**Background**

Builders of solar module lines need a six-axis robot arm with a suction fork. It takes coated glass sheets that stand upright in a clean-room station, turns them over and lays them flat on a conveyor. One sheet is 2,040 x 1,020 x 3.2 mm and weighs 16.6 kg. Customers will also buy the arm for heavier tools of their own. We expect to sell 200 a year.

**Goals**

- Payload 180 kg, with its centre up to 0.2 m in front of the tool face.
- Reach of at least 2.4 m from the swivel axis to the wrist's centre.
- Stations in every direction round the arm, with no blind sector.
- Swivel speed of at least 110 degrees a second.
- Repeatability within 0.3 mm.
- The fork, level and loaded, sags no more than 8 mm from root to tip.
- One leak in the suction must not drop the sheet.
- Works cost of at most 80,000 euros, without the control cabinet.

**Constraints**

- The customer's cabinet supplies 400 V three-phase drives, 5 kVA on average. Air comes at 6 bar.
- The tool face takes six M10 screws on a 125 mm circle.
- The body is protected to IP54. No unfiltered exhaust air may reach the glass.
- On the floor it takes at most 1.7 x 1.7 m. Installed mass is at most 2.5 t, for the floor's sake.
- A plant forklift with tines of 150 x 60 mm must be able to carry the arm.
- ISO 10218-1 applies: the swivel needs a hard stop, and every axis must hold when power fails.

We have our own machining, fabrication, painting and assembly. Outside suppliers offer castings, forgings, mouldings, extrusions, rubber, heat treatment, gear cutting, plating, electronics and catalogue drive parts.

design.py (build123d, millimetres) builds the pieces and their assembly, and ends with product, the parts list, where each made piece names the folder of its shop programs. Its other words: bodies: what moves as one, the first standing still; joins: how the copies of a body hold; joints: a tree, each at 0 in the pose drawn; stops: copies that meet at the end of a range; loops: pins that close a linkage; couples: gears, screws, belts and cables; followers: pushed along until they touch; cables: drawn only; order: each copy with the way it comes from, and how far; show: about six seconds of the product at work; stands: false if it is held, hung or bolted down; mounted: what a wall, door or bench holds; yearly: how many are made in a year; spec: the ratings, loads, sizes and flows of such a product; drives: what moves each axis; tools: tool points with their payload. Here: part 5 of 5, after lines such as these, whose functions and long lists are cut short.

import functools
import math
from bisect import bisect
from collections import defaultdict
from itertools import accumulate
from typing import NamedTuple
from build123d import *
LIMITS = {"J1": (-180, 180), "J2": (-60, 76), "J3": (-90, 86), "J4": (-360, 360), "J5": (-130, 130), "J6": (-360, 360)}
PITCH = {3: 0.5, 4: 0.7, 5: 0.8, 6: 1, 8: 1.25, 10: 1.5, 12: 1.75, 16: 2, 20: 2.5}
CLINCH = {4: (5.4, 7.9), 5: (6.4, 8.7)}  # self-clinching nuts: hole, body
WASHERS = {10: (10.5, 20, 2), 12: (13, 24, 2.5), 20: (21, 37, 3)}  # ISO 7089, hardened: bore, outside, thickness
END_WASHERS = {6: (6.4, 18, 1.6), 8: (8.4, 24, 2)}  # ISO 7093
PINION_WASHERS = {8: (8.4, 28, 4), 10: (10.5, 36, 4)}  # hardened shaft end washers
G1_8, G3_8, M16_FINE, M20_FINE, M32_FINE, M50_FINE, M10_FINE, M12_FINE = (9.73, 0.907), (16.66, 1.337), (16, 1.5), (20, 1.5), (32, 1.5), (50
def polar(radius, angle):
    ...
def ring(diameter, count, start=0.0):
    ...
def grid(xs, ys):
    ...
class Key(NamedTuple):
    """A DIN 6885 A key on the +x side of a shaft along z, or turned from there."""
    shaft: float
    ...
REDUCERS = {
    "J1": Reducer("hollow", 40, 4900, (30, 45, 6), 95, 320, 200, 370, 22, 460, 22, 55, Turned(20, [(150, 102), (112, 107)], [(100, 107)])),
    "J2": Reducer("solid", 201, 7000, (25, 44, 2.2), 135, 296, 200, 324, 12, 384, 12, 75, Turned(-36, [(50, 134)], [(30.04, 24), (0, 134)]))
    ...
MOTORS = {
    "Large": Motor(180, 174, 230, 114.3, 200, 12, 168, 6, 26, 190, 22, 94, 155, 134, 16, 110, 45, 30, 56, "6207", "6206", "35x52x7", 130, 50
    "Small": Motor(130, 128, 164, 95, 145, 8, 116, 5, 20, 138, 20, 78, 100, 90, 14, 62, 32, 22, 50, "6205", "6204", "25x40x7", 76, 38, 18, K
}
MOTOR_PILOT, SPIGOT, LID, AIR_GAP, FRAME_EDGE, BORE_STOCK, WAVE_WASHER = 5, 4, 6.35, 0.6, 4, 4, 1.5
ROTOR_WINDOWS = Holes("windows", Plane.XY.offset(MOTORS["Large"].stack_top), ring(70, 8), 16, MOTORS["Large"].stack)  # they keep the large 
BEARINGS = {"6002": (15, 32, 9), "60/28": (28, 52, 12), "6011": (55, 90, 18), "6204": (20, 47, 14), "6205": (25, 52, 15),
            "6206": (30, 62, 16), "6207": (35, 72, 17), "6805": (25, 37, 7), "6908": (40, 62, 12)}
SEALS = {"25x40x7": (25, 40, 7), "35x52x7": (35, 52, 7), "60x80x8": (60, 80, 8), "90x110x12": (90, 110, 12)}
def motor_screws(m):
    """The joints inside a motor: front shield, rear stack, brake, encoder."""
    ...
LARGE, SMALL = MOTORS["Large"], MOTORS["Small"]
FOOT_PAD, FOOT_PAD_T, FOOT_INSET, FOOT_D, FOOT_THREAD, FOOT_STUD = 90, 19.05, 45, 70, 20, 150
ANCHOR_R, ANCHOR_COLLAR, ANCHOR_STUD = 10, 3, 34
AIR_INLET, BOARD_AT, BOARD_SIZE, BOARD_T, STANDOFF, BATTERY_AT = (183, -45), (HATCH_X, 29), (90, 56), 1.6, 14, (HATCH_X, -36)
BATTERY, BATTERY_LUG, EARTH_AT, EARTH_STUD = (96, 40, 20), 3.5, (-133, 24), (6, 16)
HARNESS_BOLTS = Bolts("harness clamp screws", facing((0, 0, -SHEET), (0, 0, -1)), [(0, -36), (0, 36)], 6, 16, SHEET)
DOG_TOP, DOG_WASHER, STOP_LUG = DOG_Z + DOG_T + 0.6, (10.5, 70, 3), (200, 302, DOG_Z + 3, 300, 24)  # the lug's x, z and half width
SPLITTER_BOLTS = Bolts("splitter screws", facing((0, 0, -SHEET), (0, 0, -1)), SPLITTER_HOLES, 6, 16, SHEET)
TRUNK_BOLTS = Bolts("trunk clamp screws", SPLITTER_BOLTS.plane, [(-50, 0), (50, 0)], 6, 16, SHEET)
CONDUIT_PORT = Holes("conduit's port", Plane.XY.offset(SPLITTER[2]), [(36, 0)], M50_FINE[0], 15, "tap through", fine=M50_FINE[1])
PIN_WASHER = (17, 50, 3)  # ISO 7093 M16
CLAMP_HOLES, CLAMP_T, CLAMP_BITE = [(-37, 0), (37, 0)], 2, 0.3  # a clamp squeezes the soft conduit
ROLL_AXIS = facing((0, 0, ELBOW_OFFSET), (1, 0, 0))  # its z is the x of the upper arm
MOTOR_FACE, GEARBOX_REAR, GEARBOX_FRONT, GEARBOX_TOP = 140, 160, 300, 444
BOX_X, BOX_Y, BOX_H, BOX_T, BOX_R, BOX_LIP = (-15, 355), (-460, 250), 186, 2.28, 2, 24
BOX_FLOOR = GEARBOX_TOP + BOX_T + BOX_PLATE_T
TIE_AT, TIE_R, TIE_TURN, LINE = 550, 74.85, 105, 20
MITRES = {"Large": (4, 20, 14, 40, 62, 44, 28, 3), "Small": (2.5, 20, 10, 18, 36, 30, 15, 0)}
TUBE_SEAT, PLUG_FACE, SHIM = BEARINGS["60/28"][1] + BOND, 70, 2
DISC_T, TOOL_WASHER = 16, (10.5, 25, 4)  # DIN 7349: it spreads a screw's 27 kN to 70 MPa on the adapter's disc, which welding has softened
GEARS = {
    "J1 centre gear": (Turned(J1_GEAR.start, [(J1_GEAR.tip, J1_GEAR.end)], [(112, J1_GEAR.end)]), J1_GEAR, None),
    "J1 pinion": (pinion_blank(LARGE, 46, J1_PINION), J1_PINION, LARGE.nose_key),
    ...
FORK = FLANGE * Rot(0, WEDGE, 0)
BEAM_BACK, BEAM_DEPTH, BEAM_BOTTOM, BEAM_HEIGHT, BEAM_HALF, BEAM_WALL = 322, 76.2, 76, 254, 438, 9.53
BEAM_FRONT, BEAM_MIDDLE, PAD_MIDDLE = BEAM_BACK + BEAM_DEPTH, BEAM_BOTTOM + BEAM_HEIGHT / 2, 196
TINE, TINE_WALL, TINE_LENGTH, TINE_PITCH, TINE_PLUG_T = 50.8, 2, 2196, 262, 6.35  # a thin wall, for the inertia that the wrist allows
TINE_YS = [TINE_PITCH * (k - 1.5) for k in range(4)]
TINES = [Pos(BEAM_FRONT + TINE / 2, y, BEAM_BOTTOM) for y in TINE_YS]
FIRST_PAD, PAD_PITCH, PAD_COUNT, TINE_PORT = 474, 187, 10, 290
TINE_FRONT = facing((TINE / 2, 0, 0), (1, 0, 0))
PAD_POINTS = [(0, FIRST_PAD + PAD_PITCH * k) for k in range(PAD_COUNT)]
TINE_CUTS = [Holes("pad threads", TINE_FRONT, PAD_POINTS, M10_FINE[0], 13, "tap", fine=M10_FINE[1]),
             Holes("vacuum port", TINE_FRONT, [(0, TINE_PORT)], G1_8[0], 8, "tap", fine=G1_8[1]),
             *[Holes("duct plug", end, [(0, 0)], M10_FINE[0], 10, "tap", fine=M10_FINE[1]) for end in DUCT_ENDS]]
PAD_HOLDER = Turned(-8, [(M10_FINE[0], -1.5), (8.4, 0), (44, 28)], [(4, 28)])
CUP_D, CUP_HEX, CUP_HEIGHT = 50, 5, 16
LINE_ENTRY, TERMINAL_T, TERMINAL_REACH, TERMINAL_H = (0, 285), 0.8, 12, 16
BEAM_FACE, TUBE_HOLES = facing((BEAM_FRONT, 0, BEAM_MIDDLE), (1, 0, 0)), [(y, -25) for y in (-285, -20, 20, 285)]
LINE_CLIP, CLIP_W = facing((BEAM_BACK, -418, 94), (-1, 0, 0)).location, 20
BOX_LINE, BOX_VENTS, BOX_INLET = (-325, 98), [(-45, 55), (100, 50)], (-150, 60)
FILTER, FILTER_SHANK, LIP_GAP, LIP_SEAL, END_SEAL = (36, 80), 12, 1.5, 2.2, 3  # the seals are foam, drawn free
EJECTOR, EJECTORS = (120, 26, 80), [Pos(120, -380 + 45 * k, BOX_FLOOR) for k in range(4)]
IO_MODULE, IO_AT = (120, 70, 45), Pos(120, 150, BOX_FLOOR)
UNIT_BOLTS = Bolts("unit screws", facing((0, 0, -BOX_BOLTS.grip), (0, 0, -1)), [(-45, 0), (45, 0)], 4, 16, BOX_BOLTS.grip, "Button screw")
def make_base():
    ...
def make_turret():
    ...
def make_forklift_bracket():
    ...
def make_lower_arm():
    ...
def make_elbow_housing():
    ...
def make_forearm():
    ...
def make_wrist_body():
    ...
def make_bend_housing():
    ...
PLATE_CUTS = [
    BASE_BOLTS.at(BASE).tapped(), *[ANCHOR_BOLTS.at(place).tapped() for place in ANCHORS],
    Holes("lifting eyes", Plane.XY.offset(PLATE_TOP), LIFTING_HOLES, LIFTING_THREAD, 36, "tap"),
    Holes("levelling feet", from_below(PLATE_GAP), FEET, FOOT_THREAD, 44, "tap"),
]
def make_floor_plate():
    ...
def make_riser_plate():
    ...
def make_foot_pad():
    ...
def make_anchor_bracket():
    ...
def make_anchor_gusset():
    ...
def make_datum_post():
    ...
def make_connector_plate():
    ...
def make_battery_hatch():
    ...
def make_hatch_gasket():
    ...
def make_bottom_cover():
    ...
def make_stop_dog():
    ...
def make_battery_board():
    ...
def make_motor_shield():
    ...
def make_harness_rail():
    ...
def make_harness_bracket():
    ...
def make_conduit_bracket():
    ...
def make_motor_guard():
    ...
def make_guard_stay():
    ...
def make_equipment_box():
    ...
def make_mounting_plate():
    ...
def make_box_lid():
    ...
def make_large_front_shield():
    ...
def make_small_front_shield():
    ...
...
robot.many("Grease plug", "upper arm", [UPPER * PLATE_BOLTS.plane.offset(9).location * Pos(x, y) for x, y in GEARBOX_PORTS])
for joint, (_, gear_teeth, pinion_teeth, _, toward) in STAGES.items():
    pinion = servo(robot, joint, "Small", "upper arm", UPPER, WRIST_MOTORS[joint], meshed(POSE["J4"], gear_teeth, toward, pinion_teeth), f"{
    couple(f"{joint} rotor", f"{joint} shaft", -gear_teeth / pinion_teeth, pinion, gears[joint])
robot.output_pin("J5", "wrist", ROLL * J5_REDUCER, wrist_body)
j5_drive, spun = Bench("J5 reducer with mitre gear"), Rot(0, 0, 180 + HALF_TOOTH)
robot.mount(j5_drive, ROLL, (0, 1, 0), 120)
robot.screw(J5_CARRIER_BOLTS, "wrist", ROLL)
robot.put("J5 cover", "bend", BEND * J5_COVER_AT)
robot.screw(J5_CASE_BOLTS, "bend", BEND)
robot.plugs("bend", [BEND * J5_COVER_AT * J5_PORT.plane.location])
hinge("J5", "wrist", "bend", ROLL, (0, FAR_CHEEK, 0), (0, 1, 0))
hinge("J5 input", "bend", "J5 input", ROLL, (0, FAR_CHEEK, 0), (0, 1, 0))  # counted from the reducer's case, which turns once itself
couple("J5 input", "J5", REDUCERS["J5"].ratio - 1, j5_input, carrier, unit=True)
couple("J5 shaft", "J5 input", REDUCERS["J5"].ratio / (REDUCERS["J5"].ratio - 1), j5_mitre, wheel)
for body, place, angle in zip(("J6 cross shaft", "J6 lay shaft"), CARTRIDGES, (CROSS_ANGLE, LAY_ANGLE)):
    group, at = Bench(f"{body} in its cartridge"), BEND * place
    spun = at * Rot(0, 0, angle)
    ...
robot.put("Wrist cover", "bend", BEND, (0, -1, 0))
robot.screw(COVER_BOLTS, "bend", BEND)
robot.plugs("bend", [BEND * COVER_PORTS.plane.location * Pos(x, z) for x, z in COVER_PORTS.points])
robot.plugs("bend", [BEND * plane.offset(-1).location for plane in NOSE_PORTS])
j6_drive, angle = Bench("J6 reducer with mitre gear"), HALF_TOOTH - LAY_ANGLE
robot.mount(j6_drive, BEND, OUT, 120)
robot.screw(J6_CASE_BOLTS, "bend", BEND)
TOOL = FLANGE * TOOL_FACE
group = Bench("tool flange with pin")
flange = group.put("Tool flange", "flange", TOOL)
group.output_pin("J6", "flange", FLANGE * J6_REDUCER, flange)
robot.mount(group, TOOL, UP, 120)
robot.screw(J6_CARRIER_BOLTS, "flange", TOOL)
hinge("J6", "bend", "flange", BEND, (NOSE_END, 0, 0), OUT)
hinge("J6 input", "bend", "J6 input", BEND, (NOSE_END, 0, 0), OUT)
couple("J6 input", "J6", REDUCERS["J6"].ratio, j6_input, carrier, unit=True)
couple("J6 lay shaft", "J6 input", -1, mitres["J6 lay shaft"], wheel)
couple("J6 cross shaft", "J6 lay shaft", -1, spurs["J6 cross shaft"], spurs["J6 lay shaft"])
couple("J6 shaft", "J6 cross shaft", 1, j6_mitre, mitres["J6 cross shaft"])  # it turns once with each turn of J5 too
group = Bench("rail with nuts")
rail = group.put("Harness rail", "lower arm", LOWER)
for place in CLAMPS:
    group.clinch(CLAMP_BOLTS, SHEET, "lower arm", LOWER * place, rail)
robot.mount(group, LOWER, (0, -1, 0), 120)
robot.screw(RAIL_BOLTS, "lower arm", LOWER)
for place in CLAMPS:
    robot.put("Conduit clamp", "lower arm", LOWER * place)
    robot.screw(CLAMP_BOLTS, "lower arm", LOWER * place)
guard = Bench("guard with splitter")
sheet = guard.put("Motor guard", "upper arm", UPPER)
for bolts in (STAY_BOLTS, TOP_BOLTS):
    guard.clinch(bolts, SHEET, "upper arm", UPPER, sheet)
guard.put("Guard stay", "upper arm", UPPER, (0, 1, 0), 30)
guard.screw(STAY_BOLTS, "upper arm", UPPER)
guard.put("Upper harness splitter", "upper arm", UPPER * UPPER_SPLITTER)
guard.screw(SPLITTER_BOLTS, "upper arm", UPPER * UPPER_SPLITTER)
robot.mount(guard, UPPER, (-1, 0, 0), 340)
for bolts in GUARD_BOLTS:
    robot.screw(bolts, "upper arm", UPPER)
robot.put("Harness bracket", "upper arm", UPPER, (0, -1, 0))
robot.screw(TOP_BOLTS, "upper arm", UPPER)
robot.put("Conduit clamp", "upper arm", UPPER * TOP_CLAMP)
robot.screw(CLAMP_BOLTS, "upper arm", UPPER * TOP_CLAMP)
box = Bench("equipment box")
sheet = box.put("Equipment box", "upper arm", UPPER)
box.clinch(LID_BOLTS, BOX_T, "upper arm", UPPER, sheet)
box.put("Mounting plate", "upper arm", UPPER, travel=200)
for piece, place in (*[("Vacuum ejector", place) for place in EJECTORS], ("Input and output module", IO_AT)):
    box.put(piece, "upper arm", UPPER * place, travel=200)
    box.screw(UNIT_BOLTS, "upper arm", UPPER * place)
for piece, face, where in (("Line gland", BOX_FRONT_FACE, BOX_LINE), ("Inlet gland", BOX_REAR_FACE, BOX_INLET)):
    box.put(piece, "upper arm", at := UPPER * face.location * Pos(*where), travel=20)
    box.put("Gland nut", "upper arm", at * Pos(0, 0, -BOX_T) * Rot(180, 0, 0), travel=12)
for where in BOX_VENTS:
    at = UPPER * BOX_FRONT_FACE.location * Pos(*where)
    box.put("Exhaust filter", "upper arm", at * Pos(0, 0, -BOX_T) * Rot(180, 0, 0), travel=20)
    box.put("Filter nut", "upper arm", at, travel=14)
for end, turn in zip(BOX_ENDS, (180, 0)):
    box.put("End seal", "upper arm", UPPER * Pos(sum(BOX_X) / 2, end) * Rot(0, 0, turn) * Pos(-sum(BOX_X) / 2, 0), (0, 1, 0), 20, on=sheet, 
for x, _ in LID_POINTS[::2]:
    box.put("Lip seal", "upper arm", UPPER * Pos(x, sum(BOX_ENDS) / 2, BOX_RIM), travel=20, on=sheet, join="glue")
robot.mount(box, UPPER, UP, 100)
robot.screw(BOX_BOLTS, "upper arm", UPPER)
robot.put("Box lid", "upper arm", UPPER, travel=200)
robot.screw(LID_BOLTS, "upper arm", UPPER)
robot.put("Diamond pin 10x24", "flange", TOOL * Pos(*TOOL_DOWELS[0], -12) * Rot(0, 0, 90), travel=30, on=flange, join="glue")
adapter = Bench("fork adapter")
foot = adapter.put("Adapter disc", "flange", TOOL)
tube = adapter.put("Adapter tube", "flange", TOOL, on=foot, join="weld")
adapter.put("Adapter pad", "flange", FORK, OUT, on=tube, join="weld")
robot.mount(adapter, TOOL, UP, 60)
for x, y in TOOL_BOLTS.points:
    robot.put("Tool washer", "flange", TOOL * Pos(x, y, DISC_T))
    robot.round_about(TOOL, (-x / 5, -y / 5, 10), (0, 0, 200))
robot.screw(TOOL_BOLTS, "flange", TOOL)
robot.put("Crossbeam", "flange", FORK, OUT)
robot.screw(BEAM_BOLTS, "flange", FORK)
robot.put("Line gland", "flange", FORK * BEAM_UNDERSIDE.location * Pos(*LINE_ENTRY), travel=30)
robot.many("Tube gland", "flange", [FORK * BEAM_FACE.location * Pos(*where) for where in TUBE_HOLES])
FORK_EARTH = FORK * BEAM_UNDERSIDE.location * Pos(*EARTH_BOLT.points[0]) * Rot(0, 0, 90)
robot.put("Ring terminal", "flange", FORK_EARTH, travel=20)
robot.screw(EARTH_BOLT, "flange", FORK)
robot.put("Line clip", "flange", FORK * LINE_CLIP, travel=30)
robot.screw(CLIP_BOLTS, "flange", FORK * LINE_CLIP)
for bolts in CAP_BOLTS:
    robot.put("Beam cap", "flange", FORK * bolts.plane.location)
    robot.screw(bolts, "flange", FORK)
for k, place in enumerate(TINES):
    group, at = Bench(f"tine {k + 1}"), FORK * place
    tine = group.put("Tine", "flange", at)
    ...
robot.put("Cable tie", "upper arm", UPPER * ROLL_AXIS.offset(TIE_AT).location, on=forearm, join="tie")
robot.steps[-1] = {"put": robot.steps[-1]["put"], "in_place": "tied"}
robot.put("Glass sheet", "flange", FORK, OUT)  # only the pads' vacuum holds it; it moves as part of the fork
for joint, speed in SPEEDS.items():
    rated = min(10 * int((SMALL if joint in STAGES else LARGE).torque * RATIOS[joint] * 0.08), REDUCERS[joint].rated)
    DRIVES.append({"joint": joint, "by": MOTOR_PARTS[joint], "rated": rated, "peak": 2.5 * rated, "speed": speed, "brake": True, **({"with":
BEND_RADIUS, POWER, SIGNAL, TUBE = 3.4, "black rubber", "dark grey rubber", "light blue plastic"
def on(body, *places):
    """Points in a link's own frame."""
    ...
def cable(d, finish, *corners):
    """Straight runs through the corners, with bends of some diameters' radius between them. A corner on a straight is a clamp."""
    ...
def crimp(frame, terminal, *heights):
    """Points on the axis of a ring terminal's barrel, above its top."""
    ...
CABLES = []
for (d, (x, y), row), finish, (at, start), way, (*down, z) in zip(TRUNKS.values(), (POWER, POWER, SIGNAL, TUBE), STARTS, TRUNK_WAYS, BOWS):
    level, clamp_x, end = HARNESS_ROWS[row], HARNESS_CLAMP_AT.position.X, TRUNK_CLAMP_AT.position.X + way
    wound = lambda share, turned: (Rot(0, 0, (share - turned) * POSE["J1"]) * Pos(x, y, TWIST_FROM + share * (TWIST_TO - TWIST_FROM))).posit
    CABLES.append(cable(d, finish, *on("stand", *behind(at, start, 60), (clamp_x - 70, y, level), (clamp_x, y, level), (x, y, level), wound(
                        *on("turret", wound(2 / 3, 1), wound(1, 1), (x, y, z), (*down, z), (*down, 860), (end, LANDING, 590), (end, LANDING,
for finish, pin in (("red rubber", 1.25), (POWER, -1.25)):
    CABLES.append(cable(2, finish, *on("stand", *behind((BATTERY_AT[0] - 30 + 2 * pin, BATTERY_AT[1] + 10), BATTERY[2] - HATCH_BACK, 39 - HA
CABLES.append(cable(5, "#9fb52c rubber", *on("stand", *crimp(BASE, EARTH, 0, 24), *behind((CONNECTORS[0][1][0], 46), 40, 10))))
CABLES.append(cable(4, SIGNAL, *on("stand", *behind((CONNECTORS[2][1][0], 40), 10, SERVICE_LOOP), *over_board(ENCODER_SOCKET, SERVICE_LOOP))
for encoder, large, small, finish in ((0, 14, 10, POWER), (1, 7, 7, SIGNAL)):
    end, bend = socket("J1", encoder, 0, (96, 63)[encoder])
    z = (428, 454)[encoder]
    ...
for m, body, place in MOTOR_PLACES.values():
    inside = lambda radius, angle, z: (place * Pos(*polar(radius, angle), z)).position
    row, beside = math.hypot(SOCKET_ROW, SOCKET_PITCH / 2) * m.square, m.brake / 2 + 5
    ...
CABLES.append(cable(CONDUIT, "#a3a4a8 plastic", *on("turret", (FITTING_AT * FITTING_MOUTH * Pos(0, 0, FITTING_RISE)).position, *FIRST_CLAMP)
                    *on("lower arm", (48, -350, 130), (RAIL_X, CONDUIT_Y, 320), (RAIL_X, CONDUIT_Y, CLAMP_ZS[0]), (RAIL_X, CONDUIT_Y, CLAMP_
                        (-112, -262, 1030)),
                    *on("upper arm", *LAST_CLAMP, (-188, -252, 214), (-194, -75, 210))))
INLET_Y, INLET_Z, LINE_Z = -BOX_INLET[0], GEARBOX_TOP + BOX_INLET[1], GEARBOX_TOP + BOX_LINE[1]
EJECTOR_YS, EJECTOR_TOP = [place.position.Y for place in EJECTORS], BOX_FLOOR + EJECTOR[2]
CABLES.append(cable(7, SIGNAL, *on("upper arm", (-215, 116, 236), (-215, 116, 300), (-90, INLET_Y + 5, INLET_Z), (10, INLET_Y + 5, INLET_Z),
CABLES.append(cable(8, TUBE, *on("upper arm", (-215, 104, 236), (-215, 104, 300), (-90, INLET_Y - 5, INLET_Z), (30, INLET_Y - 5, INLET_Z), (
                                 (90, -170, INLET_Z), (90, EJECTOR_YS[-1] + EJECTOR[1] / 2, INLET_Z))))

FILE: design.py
for k, y in enumerate(EJECTOR_YS):
    a, b = grid((-3.5, 3.5), (-3.5, 3.5))[k]
    if k:
        CABLES.append(cable(8, TUBE, *on("upper arm", (90, y - EJECTOR[1] / 2, INLET_Z), (90, EJECTOR_YS[k - 1] + EJECTOR[1] / 2, INLET_Z))))
    CABLES.append(cable(5, SIGNAL, *on("upper arm", *[(110 + 12 * k, *at) for at in ((130, BOX_FLOOR + IO_MODULE[2]), (130, 560), (y, 560), (y, EJECTOR_TOP))])))
    CABLES.append(cable(6, TUBE, *on("upper arm", (180, y, 510), (215, y, 510), (285, BOX_LINE[0] + a, LINE_Z + b), (320, BOX_LINE[0] + a, LINE_Z + b))))
    hole, port = (TUBE_HOLES[k][0], BEAM_MIDDLE + TUBE_HOLES[k][1]), (TINE_YS[k], BEAM_BOTTOM + TINE_PORT)
    inside = [(BEAM_BACK + BEAM_DEPTH / 2 + a, b - LINE_ENTRY[1], z) for z in (BEAM_BOTTOM + BEAM_WALL, (115, 140, 120, 108)[k])]
    CABLES.append(cable(6, "grey plastic", *on("flange", *inside, (BEAM_BACK + 28, *hole), (BEAM_FRONT + 75, *hole), (BEAM_FRONT + 92, *port), (BEAM_FRONT + TINE + 15, *port))))
# The ejectors blow in pairs through a filter each, so that no exhaust enters the box or falls on the glass unfiltered
EXHAUST_Z, FILTER_X = 474, BOX_X[1] - BOX_T - FILTER[1]
for pair, (y, z), lane in zip((EJECTOR_YS[:2], EJECTOR_YS[2:]), BOX_VENTS, (234, 216)):
    CABLES.append(cable(10, TUBE, *on("upper arm", (160, pair[0] + EJECTOR[1] / 2, EXHAUST_Z), (160, pair[1] - EJECTOR[1] / 2, EXHAUST_Z))))
    CABLES.append(cable(10, TUBE, *on("upper arm", (180, pair[1], EXHAUST_Z), (lane, pair[1], EXHAUST_Z), (lane, y, GEARBOX_TOP + z), (FILTER_X, y, GEARBOX_TOP + z))))
around = lambda x, angle, radius: (ROLL_AXIS.location * Pos(*polar(radius, angle), x)).position
GLAND_X = BEAM_BACK + BEAM_DEPTH / 2
# Behind the crossbeam the line is set into a spiral of three turns, which pays out as J4 and J6 wind the line up, and draws it back; a clip holds its far end
SPIRAL_AT, SPIRAL_R, SPIRAL_PITCH, SPIRAL_TURNS = (-258, 242), 74, 22, 3
LINE_X, CLIP_Y, CLIP_Z = (LINE_CLIP * Pos(0, 0, LINE / 2 - CLAMP_BITE)).position
SPIRAL = [Vector(LINE_X - SPIRAL_PITCH * (SPIRAL_TURNS - (k + 1) / 4), *SPIRAL_AT) + Vector(0, *polar(SPIRAL_R * math.sqrt(2), -135 - 90 * k)) for k in range(4 * SPIRAL_TURNS)]
CABLES.append(cable(LINE, POWER, *on("upper arm", (320, BOX_LINE[0], LINE_Z), (446, BOX_LINE[0], LINE_Z), (462, -90, 425), *[around(x, TIE_TURN, TIE_R + LINE / 2) for x in (TIE_AT - 30, TIE_AT + 36)],
                                     around(650, 68, 97), around(710, 12, 97), around(765, -45, 97), (825, 5, 190), (975, -60, 176), (1035, -130, 240), (1075, -150, 390)),
                    *on("flange", (185, -190, 192), *SPIRAL, (LINE_X, CLIP_Y, SPIRAL[0].Z), (LINE_X, CLIP_Y, CLIP_Z), (LINE_X, CLIP_Y, -6), (GLAND_X, -LINE_ENTRY[1], -12), (GLAND_X, -LINE_ENTRY[1], BEAM_BOTTOM + BEAM_WALL))))
# The fork's earth lead, which drains the sheet's static charge, goes back in the line
CABLES.append(cable(6, POWER, *on("flange", *crimp(FORK, FORK_EARTH, 0, 50), (350, -300, -52), (335, -356, -68), (316, -414, -38), (LINE_X, CLIP_Y - 6, 26), (LINE_X, CLIP_Y, 70))))


def copies(piece, shape):
    return [place * shape for place in PLACES[piece]]


if __name__ == "__main__":
    assembly = Compound(children=[
        *copies("Floor plate", make_floor_plate()),  # Floor plate
        *copies("Foot pad", make_foot_pad()),  # Foot pad
        *copies("Levelling foot", make_levelling_foot()),  # Levelling foot
        *copies("Lock nut", make_nut(FOOT_THREAD, 30, 10)),  # Lock nut
        *copies("Floor anchor", make_anchor_bolt()),  # Floor anchor
        *copies("Anchor bracket", make_anchor_bracket()),  # Anchor bracket
        *copies("Anchor gusset", make_anchor_gusset()),  # Anchor gusset
        *copies("Datum post", make_datum_post()),  # Datum post
        *copies("Anchor nut", make_nut(16, 24, 14.8)),  # Anchor nut
        *copies("Riser plate", make_riser_plate()),  # Riser plate
        *copies("Diamond pin 20x45", make_diamond_pin(20, 45, 30)),  # Diamond pin 20x45
        *copies("Turret", make_turret()),  # Turret
        *copies("Balancer post", make_balancer_post()),  # Balancer post
        *copies("Post pin", make_post_pin()),  # Post pin
        *copies("J1 reducer case", make_reducer_case("J1")),  # J1 reducer case
        *copies("J1 reducer carrier", make_reducer_carrier("J1")),  # J1 reducer carrier
        *copies("J1 reducer input", make_reducer_input("J1")),  # J1 reducer input
        *copies("J1 centre gear", make_j1_centre_gear()),  # J1 centre gear
        *copies("Base", make_base()),  # Base
        *copies("Cable tube", make_cable_tube()),  # Cable tube
        *copies("Stop dog", make_stop_dog()),  # Stop dog
        *copies("Dog washer", make_ring(*DOG_WASHER)),  # Dog washer
        *copies("Harness seal", make_harness_seal()),  # Harness seal
        *copies("Bottom cover", make_bottom_cover()),  # Bottom cover
        *copies("Harness clamp", make_harness_clamp()),  # Harness clamp
        *copies("Grease plug", make_grease_plug()),  # Grease plug
        *copies("Motor shield", make_motor_shield()),  # Motor shield
        *copies("Harness splitter", make_splitter(CONDUIT_PORT)),  # Harness splitter
        *copies("Upper harness splitter", make_splitter()),  # Upper harness splitter
        *copies("Conduit elbow", make_conduit_elbow()),  # Conduit elbow
        *copies("Conduit bracket", make_conduit_bracket()),  # Conduit bracket
        *copies("Trunk clamp", make_trunk_clamp()),  # Trunk clamp
        *copies("Guide foot", make_guide_foot()),  # Guide foot
        *copies("Guide tube", make_guide_tube()),  # Guide tube
        *copies("Large motor shaft", make_large_motor_shaft()),  # Large motor shaft
        *copies("Large motor rotor", make_rotor(LARGE, ROTOR_WINDOWS)),  # Large motor rotor
        *copies("Large motor frame", make_large_motor_frame()),  # Large motor frame
        *copies("Large motor stator", make_stator(LARGE)),  # Large motor stator
        *copies("Large front shield", make_large_front_shield()),  # Large front shield
        *copies("Large wave washer", make_wave_washer(LARGE)),  # Large wave washer
        *copies("Large rear shield", make_large_rear_shield()),  # Large rear shield
        *copies("Large brake body", make_brake_body(LARGE)),  # Large brake body
        *copies("Large brake disc", make_brake_disc(LARGE)),  # Large brake disc
        *copies("Encoder body", make_encoder_body()),  # Encoder body
        *copies("Encoder disc", make_encoder_disc()),  # Encoder disc
        *copies("Large brake case", make_large_brake_case()),  # Large brake case
        *copies("Large motor lid", make_large_motor_lid()),  # Large motor lid
        *copies("Large power plug", make_plug("Large power plug")),  # Large power plug
        *copies("Power plug", make_plug("Power plug")),  # Power plug
        *copies("Encoder plug", make_plug("Encoder plug")),  # Encoder plug
        *copies("J1 pinion", make_j1_pinion()),  # J1 pinion
        *copies("Connector plate", make_connector_plate()),  # Connector plate
        *copies("Battery hatch", make_battery_hatch()),  # Battery hatch
        *copies("Hatch gasket", make_hatch_gasket()),  # Hatch gasket
        *copies("Standoff", make_standoff()),  # Standoff
        *copies("Battery board", make_battery_board()),  # Battery board
        *copies("Back-up battery", make_battery()),  # Back-up battery
        *copies("Earth stud", make_dowel(*EARTH_STUD)),  # Earth stud
        *copies("Ring terminal", make_ring_terminal()),  # Ring terminal
        *copies("Earth nut", make_nut(6, 10, 5.2)),  # Earth nut
        *copies("Power connector", make_connector()),  # Power connector
        *copies("Encoder connector", make_connector()),  # Encoder connector
        *copies("Air inlet", make_fitting(G3_8[0], 9, 19, 24, 10)),  # Air inlet
        *copies("J2 reducer case", make_reducer_case("J2")),  # J2 reducer case
        *copies("J2 reducer carrier", make_reducer_carrier("J2")),  # J2 reducer carrier
        *copies("J2 reducer input", make_reducer_input("J2")),  # J2 reducer input
        *copies("Lower arm", make_lower_arm()),  # Lower arm
        *copies("Core plug", make_core_plug()),  # Core plug
        *copies("Buffer", make_buffer()),  # Buffer
        *copies("Ear pin", make_ear_pin()),  # Ear pin
        *copies("Balancer cylinder", make_balancer_cylinder()),  # Balancer cylinder
        *copies("Balancer rod", make_balancer_rod()),  # Balancer rod
        *copies("Pin washer", make_ring(*PIN_WASHER)),  # Pin washer
        *copies("Boss cap", make_boss_cap()),  # Boss cap
        *copies("Forklift bracket", make_forklift_bracket()),  # Forklift bracket
        *copies("J3 reducer case", make_reducer_case("J3")),  # J3 reducer case
        *copies("J3 reducer carrier", make_reducer_carrier("J3")),  # J3 reducer carrier
        *copies("J3 reducer input", make_reducer_input("J3")),  # J3 reducer input
        *copies("Elbow housing", make_elbow_housing()),  # Elbow housing
        *copies("Forearm", make_forearm()),  # Forearm
        *copies("J4 bulkhead", make_j4_bulkhead()),  # J4 bulkhead
        *copies("Wrist body", make_wrist_body()),  # Wrist body
        *copies("J5 drive tube", make_j5_drive_tube()),  # J5 drive tube
        *copies("Needle bearing cup", make_needle_cup()),  # Needle bearing cup
        *copies("Needle bearing needles", make_needle_cage()),  # Needle bearing needles
        *copies("Shim 28x40", make_ring(28.1, 40, SHIM)),  # Shim 28x40
        *copies("Large mitre gear", make_mitre_gear("Large")),  # Large mitre gear
        *copies("J6 drive shaft", make_j6_drive_shaft()),  # J6 drive shaft
        *copies("Gear spacer", make_gear_spacer()),  # Gear spacer
        *copies("Thrust bearing cage", make_thrust_ring(True)),  # Thrust bearing cage
        *copies("Thrust bearing washer", make_thrust_ring(False)),  # Thrust bearing washer
        *copies("Small mitre gear", make_mitre_gear("Small")),  # Small mitre gear
        *copies("Wrist plug", make_wrist_plug()),  # Wrist plug
        *copies("J4 reducer case", make_reducer_case("J4")),  # J4 reducer case
        *copies("J4 reducer carrier", make_reducer_carrier("J4")),  # J4 reducer carrier
        *copies("J4 reducer input", make_reducer_input("J4")),  # J4 reducer input
        *copies("J4 drive tube", make_j4_drive_tube()),  # J4 drive tube
        *copies("J4 gear", make_j4_gear()),  # J4 gear
        *copies("J5 gear", make_j5_gear()),  # J5 gear
        *copies("J6 gear", make_j6_gear()),  # J6 gear
        *copies("Diamond pin 8x24", make_diamond_pin(8, 24, 12)),  # Diamond pin 8x24
        *copies("Motor plate", make_motor_plate()),  # Motor plate
        *copies("Small motor shaft", make_small_motor_shaft()),  # Small motor shaft
        *copies("Small motor rotor", make_rotor(SMALL)),  # Small motor rotor
        *copies("Small motor frame", make_small_motor_frame()),  # Small motor frame
        *copies("Small motor stator", make_stator(SMALL)),  # Small motor stator
        *copies("Small front shield", make_small_front_shield()),  # Small front shield
        *copies("Small wave washer", make_wave_washer(SMALL)),  # Small wave washer
        *copies("Small rear shield", make_small_rear_shield()),  # Small rear shield
        *copies("Small brake body", make_brake_body(SMALL)),  # Small brake body
        *copies("Small brake disc", make_brake_disc(SMALL)),  # Small brake disc
        *copies("Small brake case", make_small_brake_case()),  # Small brake case
        *copies("Small motor lid", make_small_motor_lid()),  # Small motor lid
        *copies("J4 pinion", make_j4_pinion()),  # J4 pinion
        *copies("J5 pinion", make_j5_pinion()),  # J5 pinion
        *copies("J6 pinion", make_j6_pinion()),  # J6 pinion
        *copies("Bend housing", make_bend_housing()),  # Bend housing
        *copies("J5 reducer case", make_reducer_case("J5")),  # J5 reducer case
        *copies("J5 reducer carrier", make_reducer_carrier("J5")),  # J5 reducer carrier
        *copies("J5 reducer input", make_reducer_input("J5")),  # J5 reducer input
        *copies("J5 cover", make_j5_cover()),  # J5 cover
        *copies("Bearing cartridge", make_bearing_cartridge()),  # Bearing cartridge
        *copies("Cross shaft", make_cross_shaft()),  # Cross shaft
        *copies("Shim 15x21", make_ring(15.1, 21, SHIM)),  # Shim 15x21
        *copies("Wrist spur gear", make_wrist_spur_gear()),  # Wrist spur gear
        *copies("Wrist cover", make_wrist_cover()),  # Wrist cover
        *copies("J6 reducer case", make_reducer_case("J6")),  # J6 reducer case
        *copies("J6 reducer carrier", make_reducer_carrier("J6")),  # J6 reducer carrier
        *copies("J6 reducer input", make_reducer_input("J6")),  # J6 reducer input
        *copies("Tool flange", make_tool_flange()),  # Tool flange
        *copies("Harness rail", make_harness_rail()),  # Harness rail
        *copies("Clinch nut M5", make_clinch_nut(5)),  # Clinch nut M5
        *copies("Conduit clamp", make_conduit_clamp()),  # Conduit clamp
        *copies("Motor guard", make_motor_guard()),  # Motor guard
        *copies("Guard stay", make_guard_stay()),  # Guard stay
        *copies("Harness bracket", make_harness_bracket()),  # Harness bracket
        *copies("Equipment box", make_equipment_box()),  # Equipment box
        *copies("Clinch nut M4", make_clinch_nut(4)),  # Clinch nut M4
        *copies("Mounting plate", make_mounting_plate()),  # Mounting plate
        *copies("Vacuum ejector", make_block(EJECTOR, UNIT_BOLTS.tapped())),  # Vacuum ejector
        *copies("Input and output module", make_block(IO_MODULE, UNIT_BOLTS.tapped())),  # Input and output module
        *copies("Line gland", make_fitting(M32_FINE[0], 9, 36, 28, LINE + 0.5)),  # Line gland
        *copies("Gland nut", make_nut(M32_FINE[0], 41, 6)),  # Gland nut
        *copies("Inlet gland", make_fitting(M32_FINE[0], 9, 36, 28, 8.5, ring(10, 2))),  # Inlet gland
        *copies("Exhaust filter", make_exhaust_filter()),  # Exhaust filter
        *copies("Filter nut", make_nut(M16_FINE[0], 24, 8)),  # Filter nut
        *copies("End seal", make_end_seal()),  # End seal
        *copies("Lip seal", make_lip_seal()),  # Lip seal
        *copies("Box lid", make_box_lid()),  # Box lid
        *copies("Diamond pin 10x24", make_diamond_pin(10, 24, 12)),  # Diamond pin 10x24
        *copies("Diamond pin 6x16", make_diamond_pin(6, 16, 8)),  # Diamond pin 6x16
        *copies("Adapter disc", make_adapter_disc()),  # Adapter disc
        *copies("Adapter tube", make_adapter_tube()),  # Adapter tube
        *copies("Adapter pad", make_adapter_pad()),  # Adapter pad
        *copies("Crossbeam", make_crossbeam()),  # Crossbeam
        *copies("Tube gland", make_fitting(M12_FINE[0], 8, 15, 22, 6.2)),  # Tube gland
        *copies("Beam cap", make_beam_cap()),  # Beam cap
        *copies("Tine", make_tine()),  # Tine
        *copies("Tine plug", make_tine_plug()),  # Tine plug
        *copies("Pad holder", make_pad_holder()),  # Pad holder
        *copies("Suction cup", make_suction_cup()),  # Suction cup
        *copies("Tine fitting", make_fitting(G1_8[0], 6, 13, 15, 6)),  # Tine fitting
        *copies("Root clamp", make_root_clamp()),  # Root clamp
        *copies("Line clip", make_line_clip()),  # Line clip
        *copies("Cable tie", make_cable_tie()),  # Cable tie
        *copies("Glass sheet", make_glass()),  # Glass sheet
        *copies("Bearing 6002 inner ring", make_bearing_ring("6002", True)),  # Bearing 6002 inner ring
        *copies("Bearing 6002 outer ring", make_bearing_ring("6002", False)),  # Bearing 6002 outer ring
        *copies("Bearing 60/28 inner ring", make_bearing_ring("60/28", True)),  # Bearing 60/28 inner ring
        *copies("Bearing 60/28 outer ring", make_bearing_ring("60/28", False)),  # Bearing 60/28 outer ring
        *copies("Bearing 6011 inner ring", make_bearing_ring("6011", True)),  # Bearing 6011 inner ring
        *copies("Bearing 6011 outer ring", make_bearing_ring("6011", False)),  # Bearing 6011 outer ring
        *copies("Bearing 6204 inner ring", make_bearing_ring("6204", True)),  # Bearing 6204 inner ring
        *copies("Bearing 6204 outer ring", make_bearing_ring("6204", False)),  # Bearing 6204 outer ring
        *copies("Bearing 6205 inner ring", make_bearing_ring("6205", True)),  # Bearing 6205 inner ring
        *copies("Bearing 6205 outer ring", make_bearing_ring("6205", False)),  # Bearing 6205 outer ring
        *copies("Bearing 6206 inner ring", make_bearing_ring("6206", True)),  # Bearing 6206 inner ring
        *copies("Bearing 6206 outer ring", make_bearing_ring("6206", False)),  # Bearing 6206 outer ring
        *copies("Bearing 6207 inner ring", make_bearing_ring("6207", True)),  # Bearing 6207 inner ring
        *copies("Bearing 6207 outer ring", make_bearing_ring("6207", False)),  # Bearing 6207 outer ring
        *copies("Bearing 6805 inner ring", make_bearing_ring("6805", True)),  # Bearing 6805 inner ring
        *copies("Bearing 6805 outer ring", make_bearing_ring("6805", False)),  # Bearing 6805 outer ring
        *copies("Bearing 6908 inner ring", make_bearing_ring("6908", True)),  # Bearing 6908 inner ring
        *copies("Bearing 6908 outer ring", make_bearing_ring("6908", False)),  # Bearing 6908 outer ring
        *copies("Dowel 20x45", make_dowel(20, 45)),  # Dowel 20x45
        *copies("Dowel 8x24", make_dowel(8, 24)),  # Dowel 8x24
        *copies("Shaft seal 25x40x7", make_seal("25x40x7")),  # Shaft seal 25x40x7
        *copies("Shaft seal 35x52x7", make_seal("35x52x7")),  # Shaft seal 35x52x7
        *copies("Shaft seal 60x80x8", make_seal("60x80x8")),  # Shaft seal 60x80x8
        *copies("Shaft seal 90x110x12", make_seal("90x110x12")),  # Shaft seal 90x110x12
        *copies("Key 6x6x20", make_key(FASTENERS["Key 6x6x20"])),  # Key 6x6x20
        *copies("Key 6x6x32", make_key(FASTENERS["Key 6x6x32"])),  # Key 6x6x32
        *copies("Key 8x7x28", make_key(FASTENERS["Key 8x7x28"])),  # Key 8x7x28
        *copies("Key 8x7x40", make_key(FASTENERS["Key 8x7x40"])),  # Key 8x7x40
        *copies("Washer M10", make_ring(*WASHERS[10])),  # Washer M10
        *copies("Washer M12", make_ring(*WASHERS[12])),  # Washer M12
        *copies("Washer M20", make_ring(*WASHERS[20])),  # Washer M20
        *copies("End washer M6", make_ring(*END_WASHERS[6])),  # End washer M6
        *copies("End washer M8", make_ring(*END_WASHERS[8])),  # End washer M8
        *copies("Pinion washer M8", make_ring(*PINION_WASHERS[8])),  # Pinion washer M8
        *copies("Pinion washer M10", make_ring(*PINION_WASHERS[10])),  # Pinion washer M10
        *copies("Tool washer", make_ring(*TOOL_WASHER)),  # Tool washer
        *copies("Screw M3x8", make_screw("Screw", 3, 8)),  # Screw M3x8
        *copies("Screw M3x35, thread lock", make_screw("Screw", 3, 35)),  # Screw M3x35, thread lock
        *copies("Button screw M4x8", make_screw("Button screw", 4, 8)),  # Button screw M4x8
        *copies("Button screw M4x10", make_screw("Button screw", 4, 10)),  # Button screw M4x10
        *copies("Button screw M4x10, thread lock", make_screw("Button screw", 4, 10)),  # Button screw M4x10, thread lock
        *copies("Button screw M4x12, thread lock", make_screw("Button screw", 4, 12)),  # Button screw M4x12, thread lock
        *copies("Screw M4x12, thread lock", make_screw("Screw", 4, 12)),  # Screw M4x12, thread lock
        *copies("Button screw M4x16, thread lock", make_screw("Button screw", 4, 16)),  # Button screw M4x16, thread lock
        *copies("Screw M5x8, thread lock", make_screw("Screw", 5, 8)),  # Screw M5x8, thread lock
        *copies("Screw M5x10, thread lock", make_screw("Screw", 5, 10)),  # Screw M5x10, thread lock
        *copies("Button screw M5x12, thread lock", make_screw("Button screw", 5, 12)),  # Button screw M5x12, thread lock
        *copies("Screw M5x12, thread lock", make_screw("Screw", 5, 12)),  # Screw M5x12, thread lock
        *copies("Screw M5x16, thread lock", make_screw("Screw", 5, 16)),  # Screw M5x16, thread lock
        *copies("Screw M5x20, thread lock", make_screw("Screw", 5, 20)),  # Screw M5x20, thread lock
        *copies("Screw M5x25, thread lock", make_screw("Screw", 5, 25)),  # Screw M5x25, thread lock
        *copies("Screw M5x50, thread lock", make_screw("Screw", 5, 50)),  # Screw M5x50, thread lock
        *copies("Screw M5x60, thread lock", make_screw("Screw", 5, 60)),  # Screw M5x60, thread lock
        *copies("Screw M5x120, thread lock", make_screw("Screw", 5, 120)),  # Screw M5x120, thread lock
        *copies("Button screw M6x10", make_screw("Button screw", 6, 10)),  # Button screw M6x10
        *copies("Screw M6x16", make_screw("Screw", 6, 16)),  # Screw M6x16
        *copies("Screw M6x16, thread lock", make_screw("Screw", 6, 16)),  # Screw M6x16, thread lock
        *copies("Screw M6x25, thread lock", make_screw("Screw", 6, 25)),  # Screw M6x25, thread lock
        *copies("Screw M6x35, thread lock", make_screw("Screw", 6, 35)),  # Screw M6x35, thread lock
        *copies("Screw M6x70, thread lock", make_screw("Screw", 6, 70)),  # Screw M6x70, thread lock
        *copies("Screw M6x140, thread lock", make_screw("Screw", 6, 140)),  # Screw M6x140, thread lock
        *copies("Screw M8x20, thread lock", make_screw("Screw", 8, 20)),  # Screw M8x20, thread lock
        *copies("Screw M8x25, thread lock", make_screw("Screw", 8, 25)),  # Screw M8x25, thread lock
        *copies("Screw M8x35, thread lock", make_screw("Screw", 8, 35)),  # Screw M8x35, thread lock
        *copies("Screw M8x45, thread lock", make_screw("Screw", 8, 45)),  # Screw M8x45, thread lock
        *copies("Screw M8x60, thread lock", make_screw("Screw", 8, 60)),  # Screw M8x60, thread lock
        *copies("Button screw M10x20, thread lock", make_screw("Button screw", 10, 20)),  # Button screw M10x20, thread lock
        *copies("Screw M10x25", make_screw("Screw", 10, 25)),  # Screw M10x25
        *copies("Screw M10x35, thread lock", make_screw("Screw", 10, 35)),  # Screw M10x35, thread lock
        *copies("Screw M10x45, thread lock", make_screw("Screw", 10, 45)),  # Screw M10x45, thread lock
        *copies("Screw M10x90, thread lock", make_screw("Screw", 10, 90)),  # Screw M10x90, thread lock
        *copies("Screw M12x30, thread lock", make_screw("Screw", 12, 30)),  # Screw M12x30, thread lock
        *copies("Screw M12x45, thread lock", make_screw("Screw", 12, 45)),  # Screw M12x45, thread lock
        *copies("Screw M12x55, thread lock", make_screw("Screw", 12, 55)),  # Screw M12x55, thread lock
        *copies("Screw M12x100, thread lock", make_screw("Screw", 12, 100)),  # Screw M12x100, thread lock
        *copies("Screw M12x110, thread lock", make_screw("Screw", 12, 110)),  # Screw M12x110, thread lock
        *copies("Screw M16x25, thread lock", make_screw("Screw", 16, 25)),  # Screw M16x25, thread lock
        *copies("Screw M16x50, thread lock", make_screw("Screw", 16, 50)),  # Screw M16x50, thread lock
        *copies("Screw M16x80, thread lock", make_screw("Screw", 16, 80)),  # Screw M16x80, thread lock
        *copies("Screw M16x130, thread lock", make_screw("Screw", 16, 130)),  # Screw M16x130, thread lock
        *copies("Screw M20x100, thread lock", make_screw("Screw", 20, 100)),  # Screw M20x100, thread lock
    ])

# ---------------------------------------------------------------- Product

WHITE, BLACK, BRIGHT = "#f2f2ee paint", "black paint", "aluminium"
IRON, CAST_AL, AL, PROFILE, STEEL, SHEET_STEEL = "ductile iron", "aluminium A356", "aluminium 6061-T6", "aluminium 6063-T6", "mild steel S235", "steel DC01"
GEAR_STEEL, SHAFT_STEEL, PIN_STEEL = "case-hardening steel 16MnCr5", "steel C45", "alloy steel 42CrMo4"

MADE = {
    "Floor plate": (STEEL, "#e6e5dc paint"), "Riser plate": (STEEL, WHITE), "Foot pad": (STEEL, "#e6e5dc paint"), "Anchor bracket": ("stainless steel 304", "stainless steel"),
    "Base": (IRON, WHITE), "Turret": (IRON, WHITE), "Lower arm": (IRON, WHITE), "Forklift bracket": (IRON, "#b08a32 paint"),
    "Elbow housing": (CAST_AL, WHITE), "Forearm": (CAST_AL, WHITE), "Wrist body": (CAST_AL, WHITE), "Bend housing": (CAST_AL, WHITE),
    "Connector plate": (STEEL, WHITE), "Battery board": ("FR4", "green"), "Cable tube": (SHAFT_STEEL, "steel"), "Boss cap": (AL, WHITE),
    "Motor shield": (SHEET_STEEL, BLACK), "Harness rail": (SHEET_STEEL, BLACK), "Harness bracket": (SHEET_STEEL, BLACK), "Motor guard": (SHEET_STEEL, BLACK), "Guard stay": (SHEET_STEEL, BLACK),
    "Equipment box": (SHEET_STEEL, "#eeece0 paint"), "Box lid": (SHEET_STEEL, "#eeece0 paint"), "Motor plate": (AL, WHITE),
    **{f"{size} {piece}": (material, BLACK) for size in MOTORS for piece, material in
       (("front shield", AL), ("motor frame", PROFILE), ("rear shield", AL), ("brake case", PROFILE), ("motor lid", AL))},
    **{f"{size} motor shaft": (SHAFT_STEEL, "steel") for size in MOTORS}, **{gear: (GEAR_STEEL, "steel") for gear in GEARS},
    **{shaft: (SHAFT_STEEL, "steel") for shaft in ("J4 drive tube", "J5 drive tube", "J6 drive shaft", "Cross shaft", "Bearing cartridge")},
    "Wrist plug": (AL, WHITE), "J5 cover": (AL, WHITE), "Wrist cover": (AL, WHITE), "Tool flange": (SHAFT_STEEL, "zinc steel"),
    **{piece: (AL, WHITE) for piece in ("Adapter disc", "Adapter tube", "Adapter pad", "Crossbeam", "Beam cap")},
    "Tine": (AL, "#8b8c96 anodised aluminium"), "Tine plug": (AL, BRIGHT), "Root clamp": (PROFILE, "#9a9e9c anodised aluminium"), "Pad holder": (AL, BRIGHT),
    "Balancer post": (IRON, WHITE), "Post pin": (PIN_STEEL, "steel"), "Ear pin": (PIN_STEEL, "steel"), "Mounting plate": (AL, BRIGHT),
    "Bottom cover": (SHEET_STEEL, WHITE), "Stop dog": ("structural steel S355", WHITE), "Gear spacer": (SHAFT_STEEL, "steel"),
    "J4 bulkhead": (AL, BRIGHT), "Guide foot": (AL, BLACK), "Guide tube": (AL, BLACK), "Conduit bracket": (SHEET_STEEL, BLACK),
    "Battery hatch": (STEEL, WHITE), "Hatch gasket": ("rubber EPDM", "black rubber"), "Anchor gusset": ("stainless steel 304", "stainless steel"), "Datum post": (STEEL, WHITE),
}


def thread(male, d, pitch, start, end):
    return {"male": male, "d": d, "pitch": pitch, "from": list(start), "to": list(end)}


def male(size, start, end):
    return [thread(True, *size, (0, 0, start), (0, 0, end))]


def female(*patterns):
    return [thread(False, h.d, h.pitch, point(h.plane.location, (x, y, 0)), point(h.plane.location, (x, y, -h.depth))) for h in patterns if h.kind.startswith("tap") for x, y in h.points]


def bought(name, material, finish, grams, threads=(), **more):
    return {"bought": name, "material": material, "finish": finish, "grams": grams, **({"threads": threads} if threads else {}), **more}


def fastener(size):
    if isinstance(size, Key):
        return bought(f"parallel key DIN6885 A {size.width} x {size.height} x {size.length}, steel C45", "steel C45", "steel", round(size.width * size.height * size.length * 0.0073, 1))
    standard, grade = ("ISO7380", "") if size.head == "Button screw" else ("ISO4762", " 12.9 zinc flake" * (size.d >= 6))
    return {"bought": f"{standard} M{size.d}x{size.length}{grade}", "finish": "zinc steel"}


BOUGHT = {piece: fastener(size) for piece, size in FASTENERS.items()}
for joint, r in REDUCERS.items():
    name = f"{joint} cycloidal reducer, two-stage, {r.title}, with main bearings and output seal, ratio {r.ratio}, {r.rated} N m rated, {2.5 * r.rated:.0f} N m peak"
    BOUGHT[f"{joint} reducer case"] = bought(name, "steel", WHITE, 1000 * r.kg[0], female(REDUCER_BOLTS[joint][1]))
    BOUGHT[f"{joint} reducer carrier"] = bought(name, "steel", "steel", 1000 * r.kg[1], female(REDUCER_BOLTS[joint][0]))
    BOUGHT[f"{joint} reducer input"] = bought(name, "steel", "steel", 1000 * r.kg[2], female(INPUT_TAPS[joint]) if joint in INPUT_TAPS else ())
for size, m in MOTORS.items():
    name = f"frameless AC servo motor {m.stator} x {m.stack}, {m.torque} N m, {3 * m.torque} N m peak, {m.kw} kW, 400 V, 1.5 N m/A, 4000 rpm"
    stator, rotor, coil, lining, holding = (10600, 6300, 4100, 650, 75) if m is LARGE else (3500, 1500, 1200, 170, 15)
    brake = f"spring-applied brake {holding} N m, 24 V, bore {m.brake_bore}, {m.brake} x {m.brake_length}"
    BOUGHT[f"{size} motor stator"] = bought(name, "laminated silicon steel, copper", "copper", stator)
    BOUGHT[f"{size} motor rotor"] = bought(name, "steel with neodymium magnets", "nickel", rotor)
    BOUGHT[f"{size} wave washer"] = bought(f"wave spring washer for a bearing of {BEARINGS[m.rear_bearing][1]}, 3.5 high free and {WAVE_WASHER} fitted", "spring steel", "steel", 5)
    BOUGHT[f"{size} brake body"] = bought(brake, "steel", "zinc steel", coil, female(motor_screws(m)[3].tapped()))
    BOUGHT[f"{size} brake disc"] = bought(brake, "steel hub with linings", "blackened steel", lining)
for number, (bore, outside, width) in BEARINGS.items():
    for part, share in (("inner", 0.3), ("outer", 0.7)):
        BOUGHT[f"Bearing {number} {part} ring"] = bought(f"deep groove ball bearing {number}-2RS, {bore} x {outside} x {width}", "bearing steel", "steel", round(share * 0.004 * (outside ** 2 - bore ** 2) * width))
for size, (bore, outside, width) in SEALS.items():
    BOUGHT[f"Shaft seal {size}"] = bought(f"rotary shaft seal {bore} x {outside} x {width}, type A, nbr", "rubber", "black rubber", round(0.0017 * (outside ** 2 - bore ** 2) * width))
BALANCER_NAME = "gas balancer, pulling, 90 x 32, stroke 260, 17 to 23 kN, with spherical plain bearings GE35 in its eyes, and charging valve"
ENCODER_NAME = "absolute multi-turn encoder 58, 20 bit, 5 V, battery-backed, bore 12"
BOUGHT.update({
    "Encoder body": bought(ENCODER_NAME, "plastic", "dark grey plastic", 90), "Encoder disc": bought(ENCODER_NAME, "aluminium", "aluminium", 25),
    "Large power plug": bought("round motor connector M40, angled swivel socket and keyed plug, 6 poles, 75 A, 630 V", "zinc", "nickel", 480, male(M32_FINE, 0, -LID)),
    "Power plug": bought("round motor connector M23, angled swivel socket and keyed plug, 6 poles, 30 A, 630 V", "zinc", "nickel", 170, male(M20_FINE, 0, -LID)),
    "Encoder plug": bought("round signal connector M17, angled swivel socket and keyed plug, 9 poles", "zinc", "nickel", 80, male(M16_FINE, 0, -LID)),
    **{f"{size} mitre gear": bought(f"mitre bevel gear, module {sizes[0]}, {sizes[1]} teeth, bore {sizes[6]} with four splines, case-hardened", "steel", "steel", grams)
       for (size, sizes), grams in zip(MITRES.items(), (420, 110))},
    **{f"Needle bearing {part}": bought("drawn cup needle bearing HK1516-2RS, 15 x 21 x 16, sealed and greased", "bearing steel", "steel", grams) for part, grams in (("cup", 8), ("needles", 7))},
    **{f"Thrust bearing {part}": bought("needle thrust bearing AXK1528 with two washers AS1528, 15 x 28 x 4", "bearing steel", "steel", grams) for part, grams in (("cage", 7), ("washer", 3))},
    **{f"Washer M{d}": bought(f"hardened washer ISO7089 M{d}, 300 HV, {outside} x {thick}", "steel", "zinc steel", round(0.0062 * (outside ** 2 - bore ** 2) * thick, 1)) for d, (bore, outside, thick) in WASHERS.items()},
    **{f"End washer M{d}": bought(f"large washer ISO7093 M{d}, 300 HV, {outside} x {thick}", "steel", "zinc steel", round(0.0062 * (outside ** 2 - bore ** 2) * thick, 1)) for d, (bore, outside, thick) in END_WASHERS.items()},
    **{f"Pinion washer M{d}": bought(f"hardened shaft end washer M{d}, 350 HV, {outside} x {thick}", "steel", "zinc steel", round(0.0062 * (outside ** 2 - bore ** 2) * thick, 1)) for d, (bore, outside, thick) in PINION_WASHERS.items()},
    "Tool washer": bought("hardened heavy washer DIN7349 M10, 300 HV, 25 x 4", "steel", "zinc steel", 13),
    "Dog washer": bought("mudguard washer M10, 70 x 3, zinc steel", "mild steel", "zinc steel", 89),
    "Harness clamp": bought("split cable clamp block 30 x 90 x 64, four ways with rubber liners", "plastic", "black plastic", 160, female(HARNESS_BOLTS.tapped())),
    "Harness seal": bought("slit multi-way grommet for a bore of 82.5, four ways, nbr", "rubber", "black rubber", 130),
    "End seal": bought("self-adhesive edge seal, closed-cell EPDM foam, 780 long", "foam", "black rubber", 6),
    "Lip seal": bought("self-adhesive sealing tape 16 x 2.2, closed-cell EPDM foam", "foam", "black rubber", 4),
    **{f"Dowel {size}": {"bought": f"ISO2338 {size}"} for size in ("8x24", "20x45")},
    **{f"Diamond pin {size}": bought(f"diamond locating pin {size}, hardened and ground, f7", "steel", "steel", grams) for size, grams in (("6x16", 3), ("8x24", 8), ("10x24", 13), ("20x45", 100))},
    **{f"Clinch nut M{d}": {"bought": f"CLINCH M{d}"} for d in CLINCH},
    **{f"Shim {size}": bought(f"pack of shim rings DIN 988 {size}, about 2 thick, picked to set the mitre gears' backlash", "steel", "steel", grams) for size, grams in (("15x21", 3), ("28x40", 10))},
    "Balancer cylinder": bought(BALANCER_NAME, "steel", BLACK, 7500), "Balancer rod": bought(BALANCER_NAME, "steel", "chrome", 3600),
    "Pin washer": bought("large washer ISO7093 M16, 50 x 3, zinc steel", "mild steel", "zinc steel", 41),
    "Earth stud": {"bought": "STUD M{}x{}".format(*EARTH_STUD)}, "Earth nut": {"bought": "ISO4032 M6"},
    "Ring terminal": bought("crimp ring terminal M6, angled, 6 mm2", "copper", "tin", 3),
    "Lock nut": {"bought": f"ISO4035 M{FOOT_THREAD}"}, "Standoff": {"bought": f"STANDOFF M3x{STANDOFF}"},
    "Levelling foot": bought("levelling foot M20 x 115, steel base 70, 2500 kg", "steel", "zinc steel", 620, male((FOOT_THREAD, PITCH[FOOT_THREAD]), 36, FOOT_STUD)),
    "Floor anchor": bought("bonded anchor stud M16 with collar", "steel", "zinc steel", 80, male((16, PITCH[16]), ANCHOR_COLLAR, ANCHOR_STUD)), "Anchor nut": {"bought": "ISO4032 M16"},
    "Grease plug": bought("taper screw plug DIN906 M10x1, steel, hexagon socket 5", "steel", "zinc steel", 4, male(M10_FINE, 0, -8)),
    "Core plug": bought("core plug DIN443 80", "steel", WHITE, 95),
    "Buffer": bought("rubber buffer 30 x 12 with stud M8", "rubber", "black rubber", 22, male((8, PITCH[8]), 0, -12)),
    "Back-up battery": bought("lithium battery pack 3.6 V 8.1 Ah, primary cells in a hard case with lugs, with fuse, lead and plug", "plastic", "dark blue plastic", 95),
    "Power connector": bought("heavy-duty panel connector, size 24B, motor and brake contacts, 100 A, 690 V", "aluminium", "grey paint", 420),
    "Encoder connector": bought("heavy-duty panel connector, size 24B, 72 signal contacts", "aluminium", "grey paint", 360),
    "Air inlet": bought("push-in bulkhead fitting G3/8, 10 mm tube, 10 bar", "brass", "nickel", 45, male(G3_8, 0, -9)),
    "Harness splitter": bought("cable junction box 200 x 56 x 64 with terminals, membrane entry plates and an M50 port, IP54, 690 V 100 A", "aluminium", BLACK, 700, female(SPLITTER_BOLTS.tapped(), CONDUIT_PORT)),
    "Upper harness splitter": bought("cable junction box 200 x 56 x 64 with terminals and membrane entry plates, IP54, 690 V 100 A", "aluminium", BLACK, 700, female(SPLITTER_BOLTS.tapped())),
    "Conduit elbow": bought("conduit gland, 45 degree swivel elbow, M50 x 1.5, for conduit 48, nylon, IP66", "nylon", "black plastic", 75, male(M50_FINE, 0, -12)),
    "Trunk clamp": bought("split cable clamp block 116 x 30 x 38, four ways with rubber liners", "plastic", "black plastic", 120, female(TRUNK_BOLTS.tapped())),
    "Conduit clamp": bought("saddle clamp for conduit 48", "stainless steel", "stainless steel", 105),
    "Line clip": bought("half saddle clamp for cable 20", "stainless steel", "stainless steel", 22),
    "Vacuum ejector": bought("compact vacuum ejector with supply, blow-off and check valves, filter and switch, 24 V 3 W", "aluminium", "grey plastic", 420, female(UNIT_BOLTS.tapped())),
    "Input and output module": bought("fieldbus input and output module, 8 in, 8 out, 24 V", "plastic", "dark grey plastic", 260, female(UNIT_BOLTS.tapped())),
    "Inlet gland": bought("cable gland M32 x 1.5, nylon, with an insert for a tube of 8 and a cable of 7", "nylon", "black plastic", 34, male(M32_FINE, 0, -9)),
    "Gland nut": bought("lock nut M32 x 1.5, nylon", "nylon", "black plastic", 6, [thread(False, *M32_FINE, (0, 0, 6), (0, 0, 0))]),
    "Exhaust filter": bought("clean-room exhaust filter and silencer, 0.01 micron, 200 l/min, bulkhead M16 x 1.5, for 10 mm tube", "plastic", "white plastic", 55, male(M16_FINE, 0, -FILTER_SHANK)),
    "Filter nut": {"bought": "ISO4035 M16x1.5"},
    "Line gland": bought("cable gland M32 x 1.5, cable 11 to 21 mm, nylon", "nylon", "black plastic", 30, male(M32_FINE, 0, -9)),
    "Tube gland": bought("cable gland M12 x 1.5, cable 3.5 to 7 mm, nylon", "nylon", "grey plastic", 4, male(M12_FINE, 0, -8)),
    "Tine fitting": bought("straight push-to-connect adaptor for vacuum, G1/8 to 6 mm tube", "brass", "nickel", 12, male(G1_8, 0, -6)),
    "Suction cup": bought("mark-free suction pad for glass, 50 mm, flat, nitrile, G1/8 male", "nitrile rubber", "black rubber", 20, male(G1_8, 0, -7.5)),
    "Cable tie": bought("cable tie 4.8 x 530, nylon", "nylon", "white plastic", 3, flexible=True),
    "Glass sheet": bought("coated solar module glass 2040 x 1020 x 3.2", "glass", "#5a523a clear", 16600, prop=True),
})
PIECES = {**{piece: {"folder": piece.lower().replace(" ", "_"), "material": material, "finish": finish} for piece, (material, finish) in MADE.items()}, **BOUGHT}
PIECES["Pad holder"]["threads"] = [*male(M10_FINE, -1.5, -8), thread(False, *G1_8, (0, 0, PAD_HOLDER.end), (0, 0, 18))]
PIECES["Tine"]["threads"], PIECES["Floor plate"]["threads"] = female(*TINE_CUTS), female(*PLATE_CUTS)

TINE_FACE = FORK * TINES[0] * TINE_FRONT.location
ARM_KG, STAND_KG, TOOLING_KG = 970, 1100, 160

product = {
    "name": "Six-axis clean-room robot arm with a suction fork for glass",
    "yearly": 200,
    "pieces": PIECES,
    "bodies": dict(BODIES),
    "joins": JOINS,
    "joints": sorted(JOINTS, key=lambda joint: joint["name"] not in LIMITS),
    "loops": LOOPS,
    "couples": COUPLES,
    "stops": STOPS,
    "followers": FOLLOWERS,
    "drives": DRIVES,
    "tools": [{"on": flange, "at": point(TOOL), "payload_kg": 180}],
    "cables": CABLES,
    "order": robot.steps,
    "stands": False,
    "mounted": anchors,
    "show": [{"move": {"J2": -12, "J3": 4, "J5": 8}, "seconds": 0.8},
             {"move": {"J1": -90, "J2": 20, "J3": -72.5, "J4": -12.5, "J5": 146.5, "J6": 54}, "seconds": 2},
             {"move": {"J1": -190, "J4": -192.5, "J6": 9}, "seconds": 1.9},
             {"move": {"J2": 45, "J3": -62.5, "J5": 181.5}, "seconds": 1.3}],
    "spec": {"grams": 1000 * (ARM_KG + STAND_KG + TOOLING_KG), "volts": 400, "watts": 5000, "ip": 54, "mates": [[flange, "PCD 125"]],
             # a tine's duct, from its fitting to its last pad; it works 0.6 bar below the room's pressure, not above
             "flows": [{"of": "air", "bar": 0.6, "bore": 3, "in": point(TINE_FACE, (0, TINE_PORT, 8)), "out": point(TINE_FACE, (*PAD_POINTS[-1], PAD_HOLDER.end + CUP_HEX))}]},
}
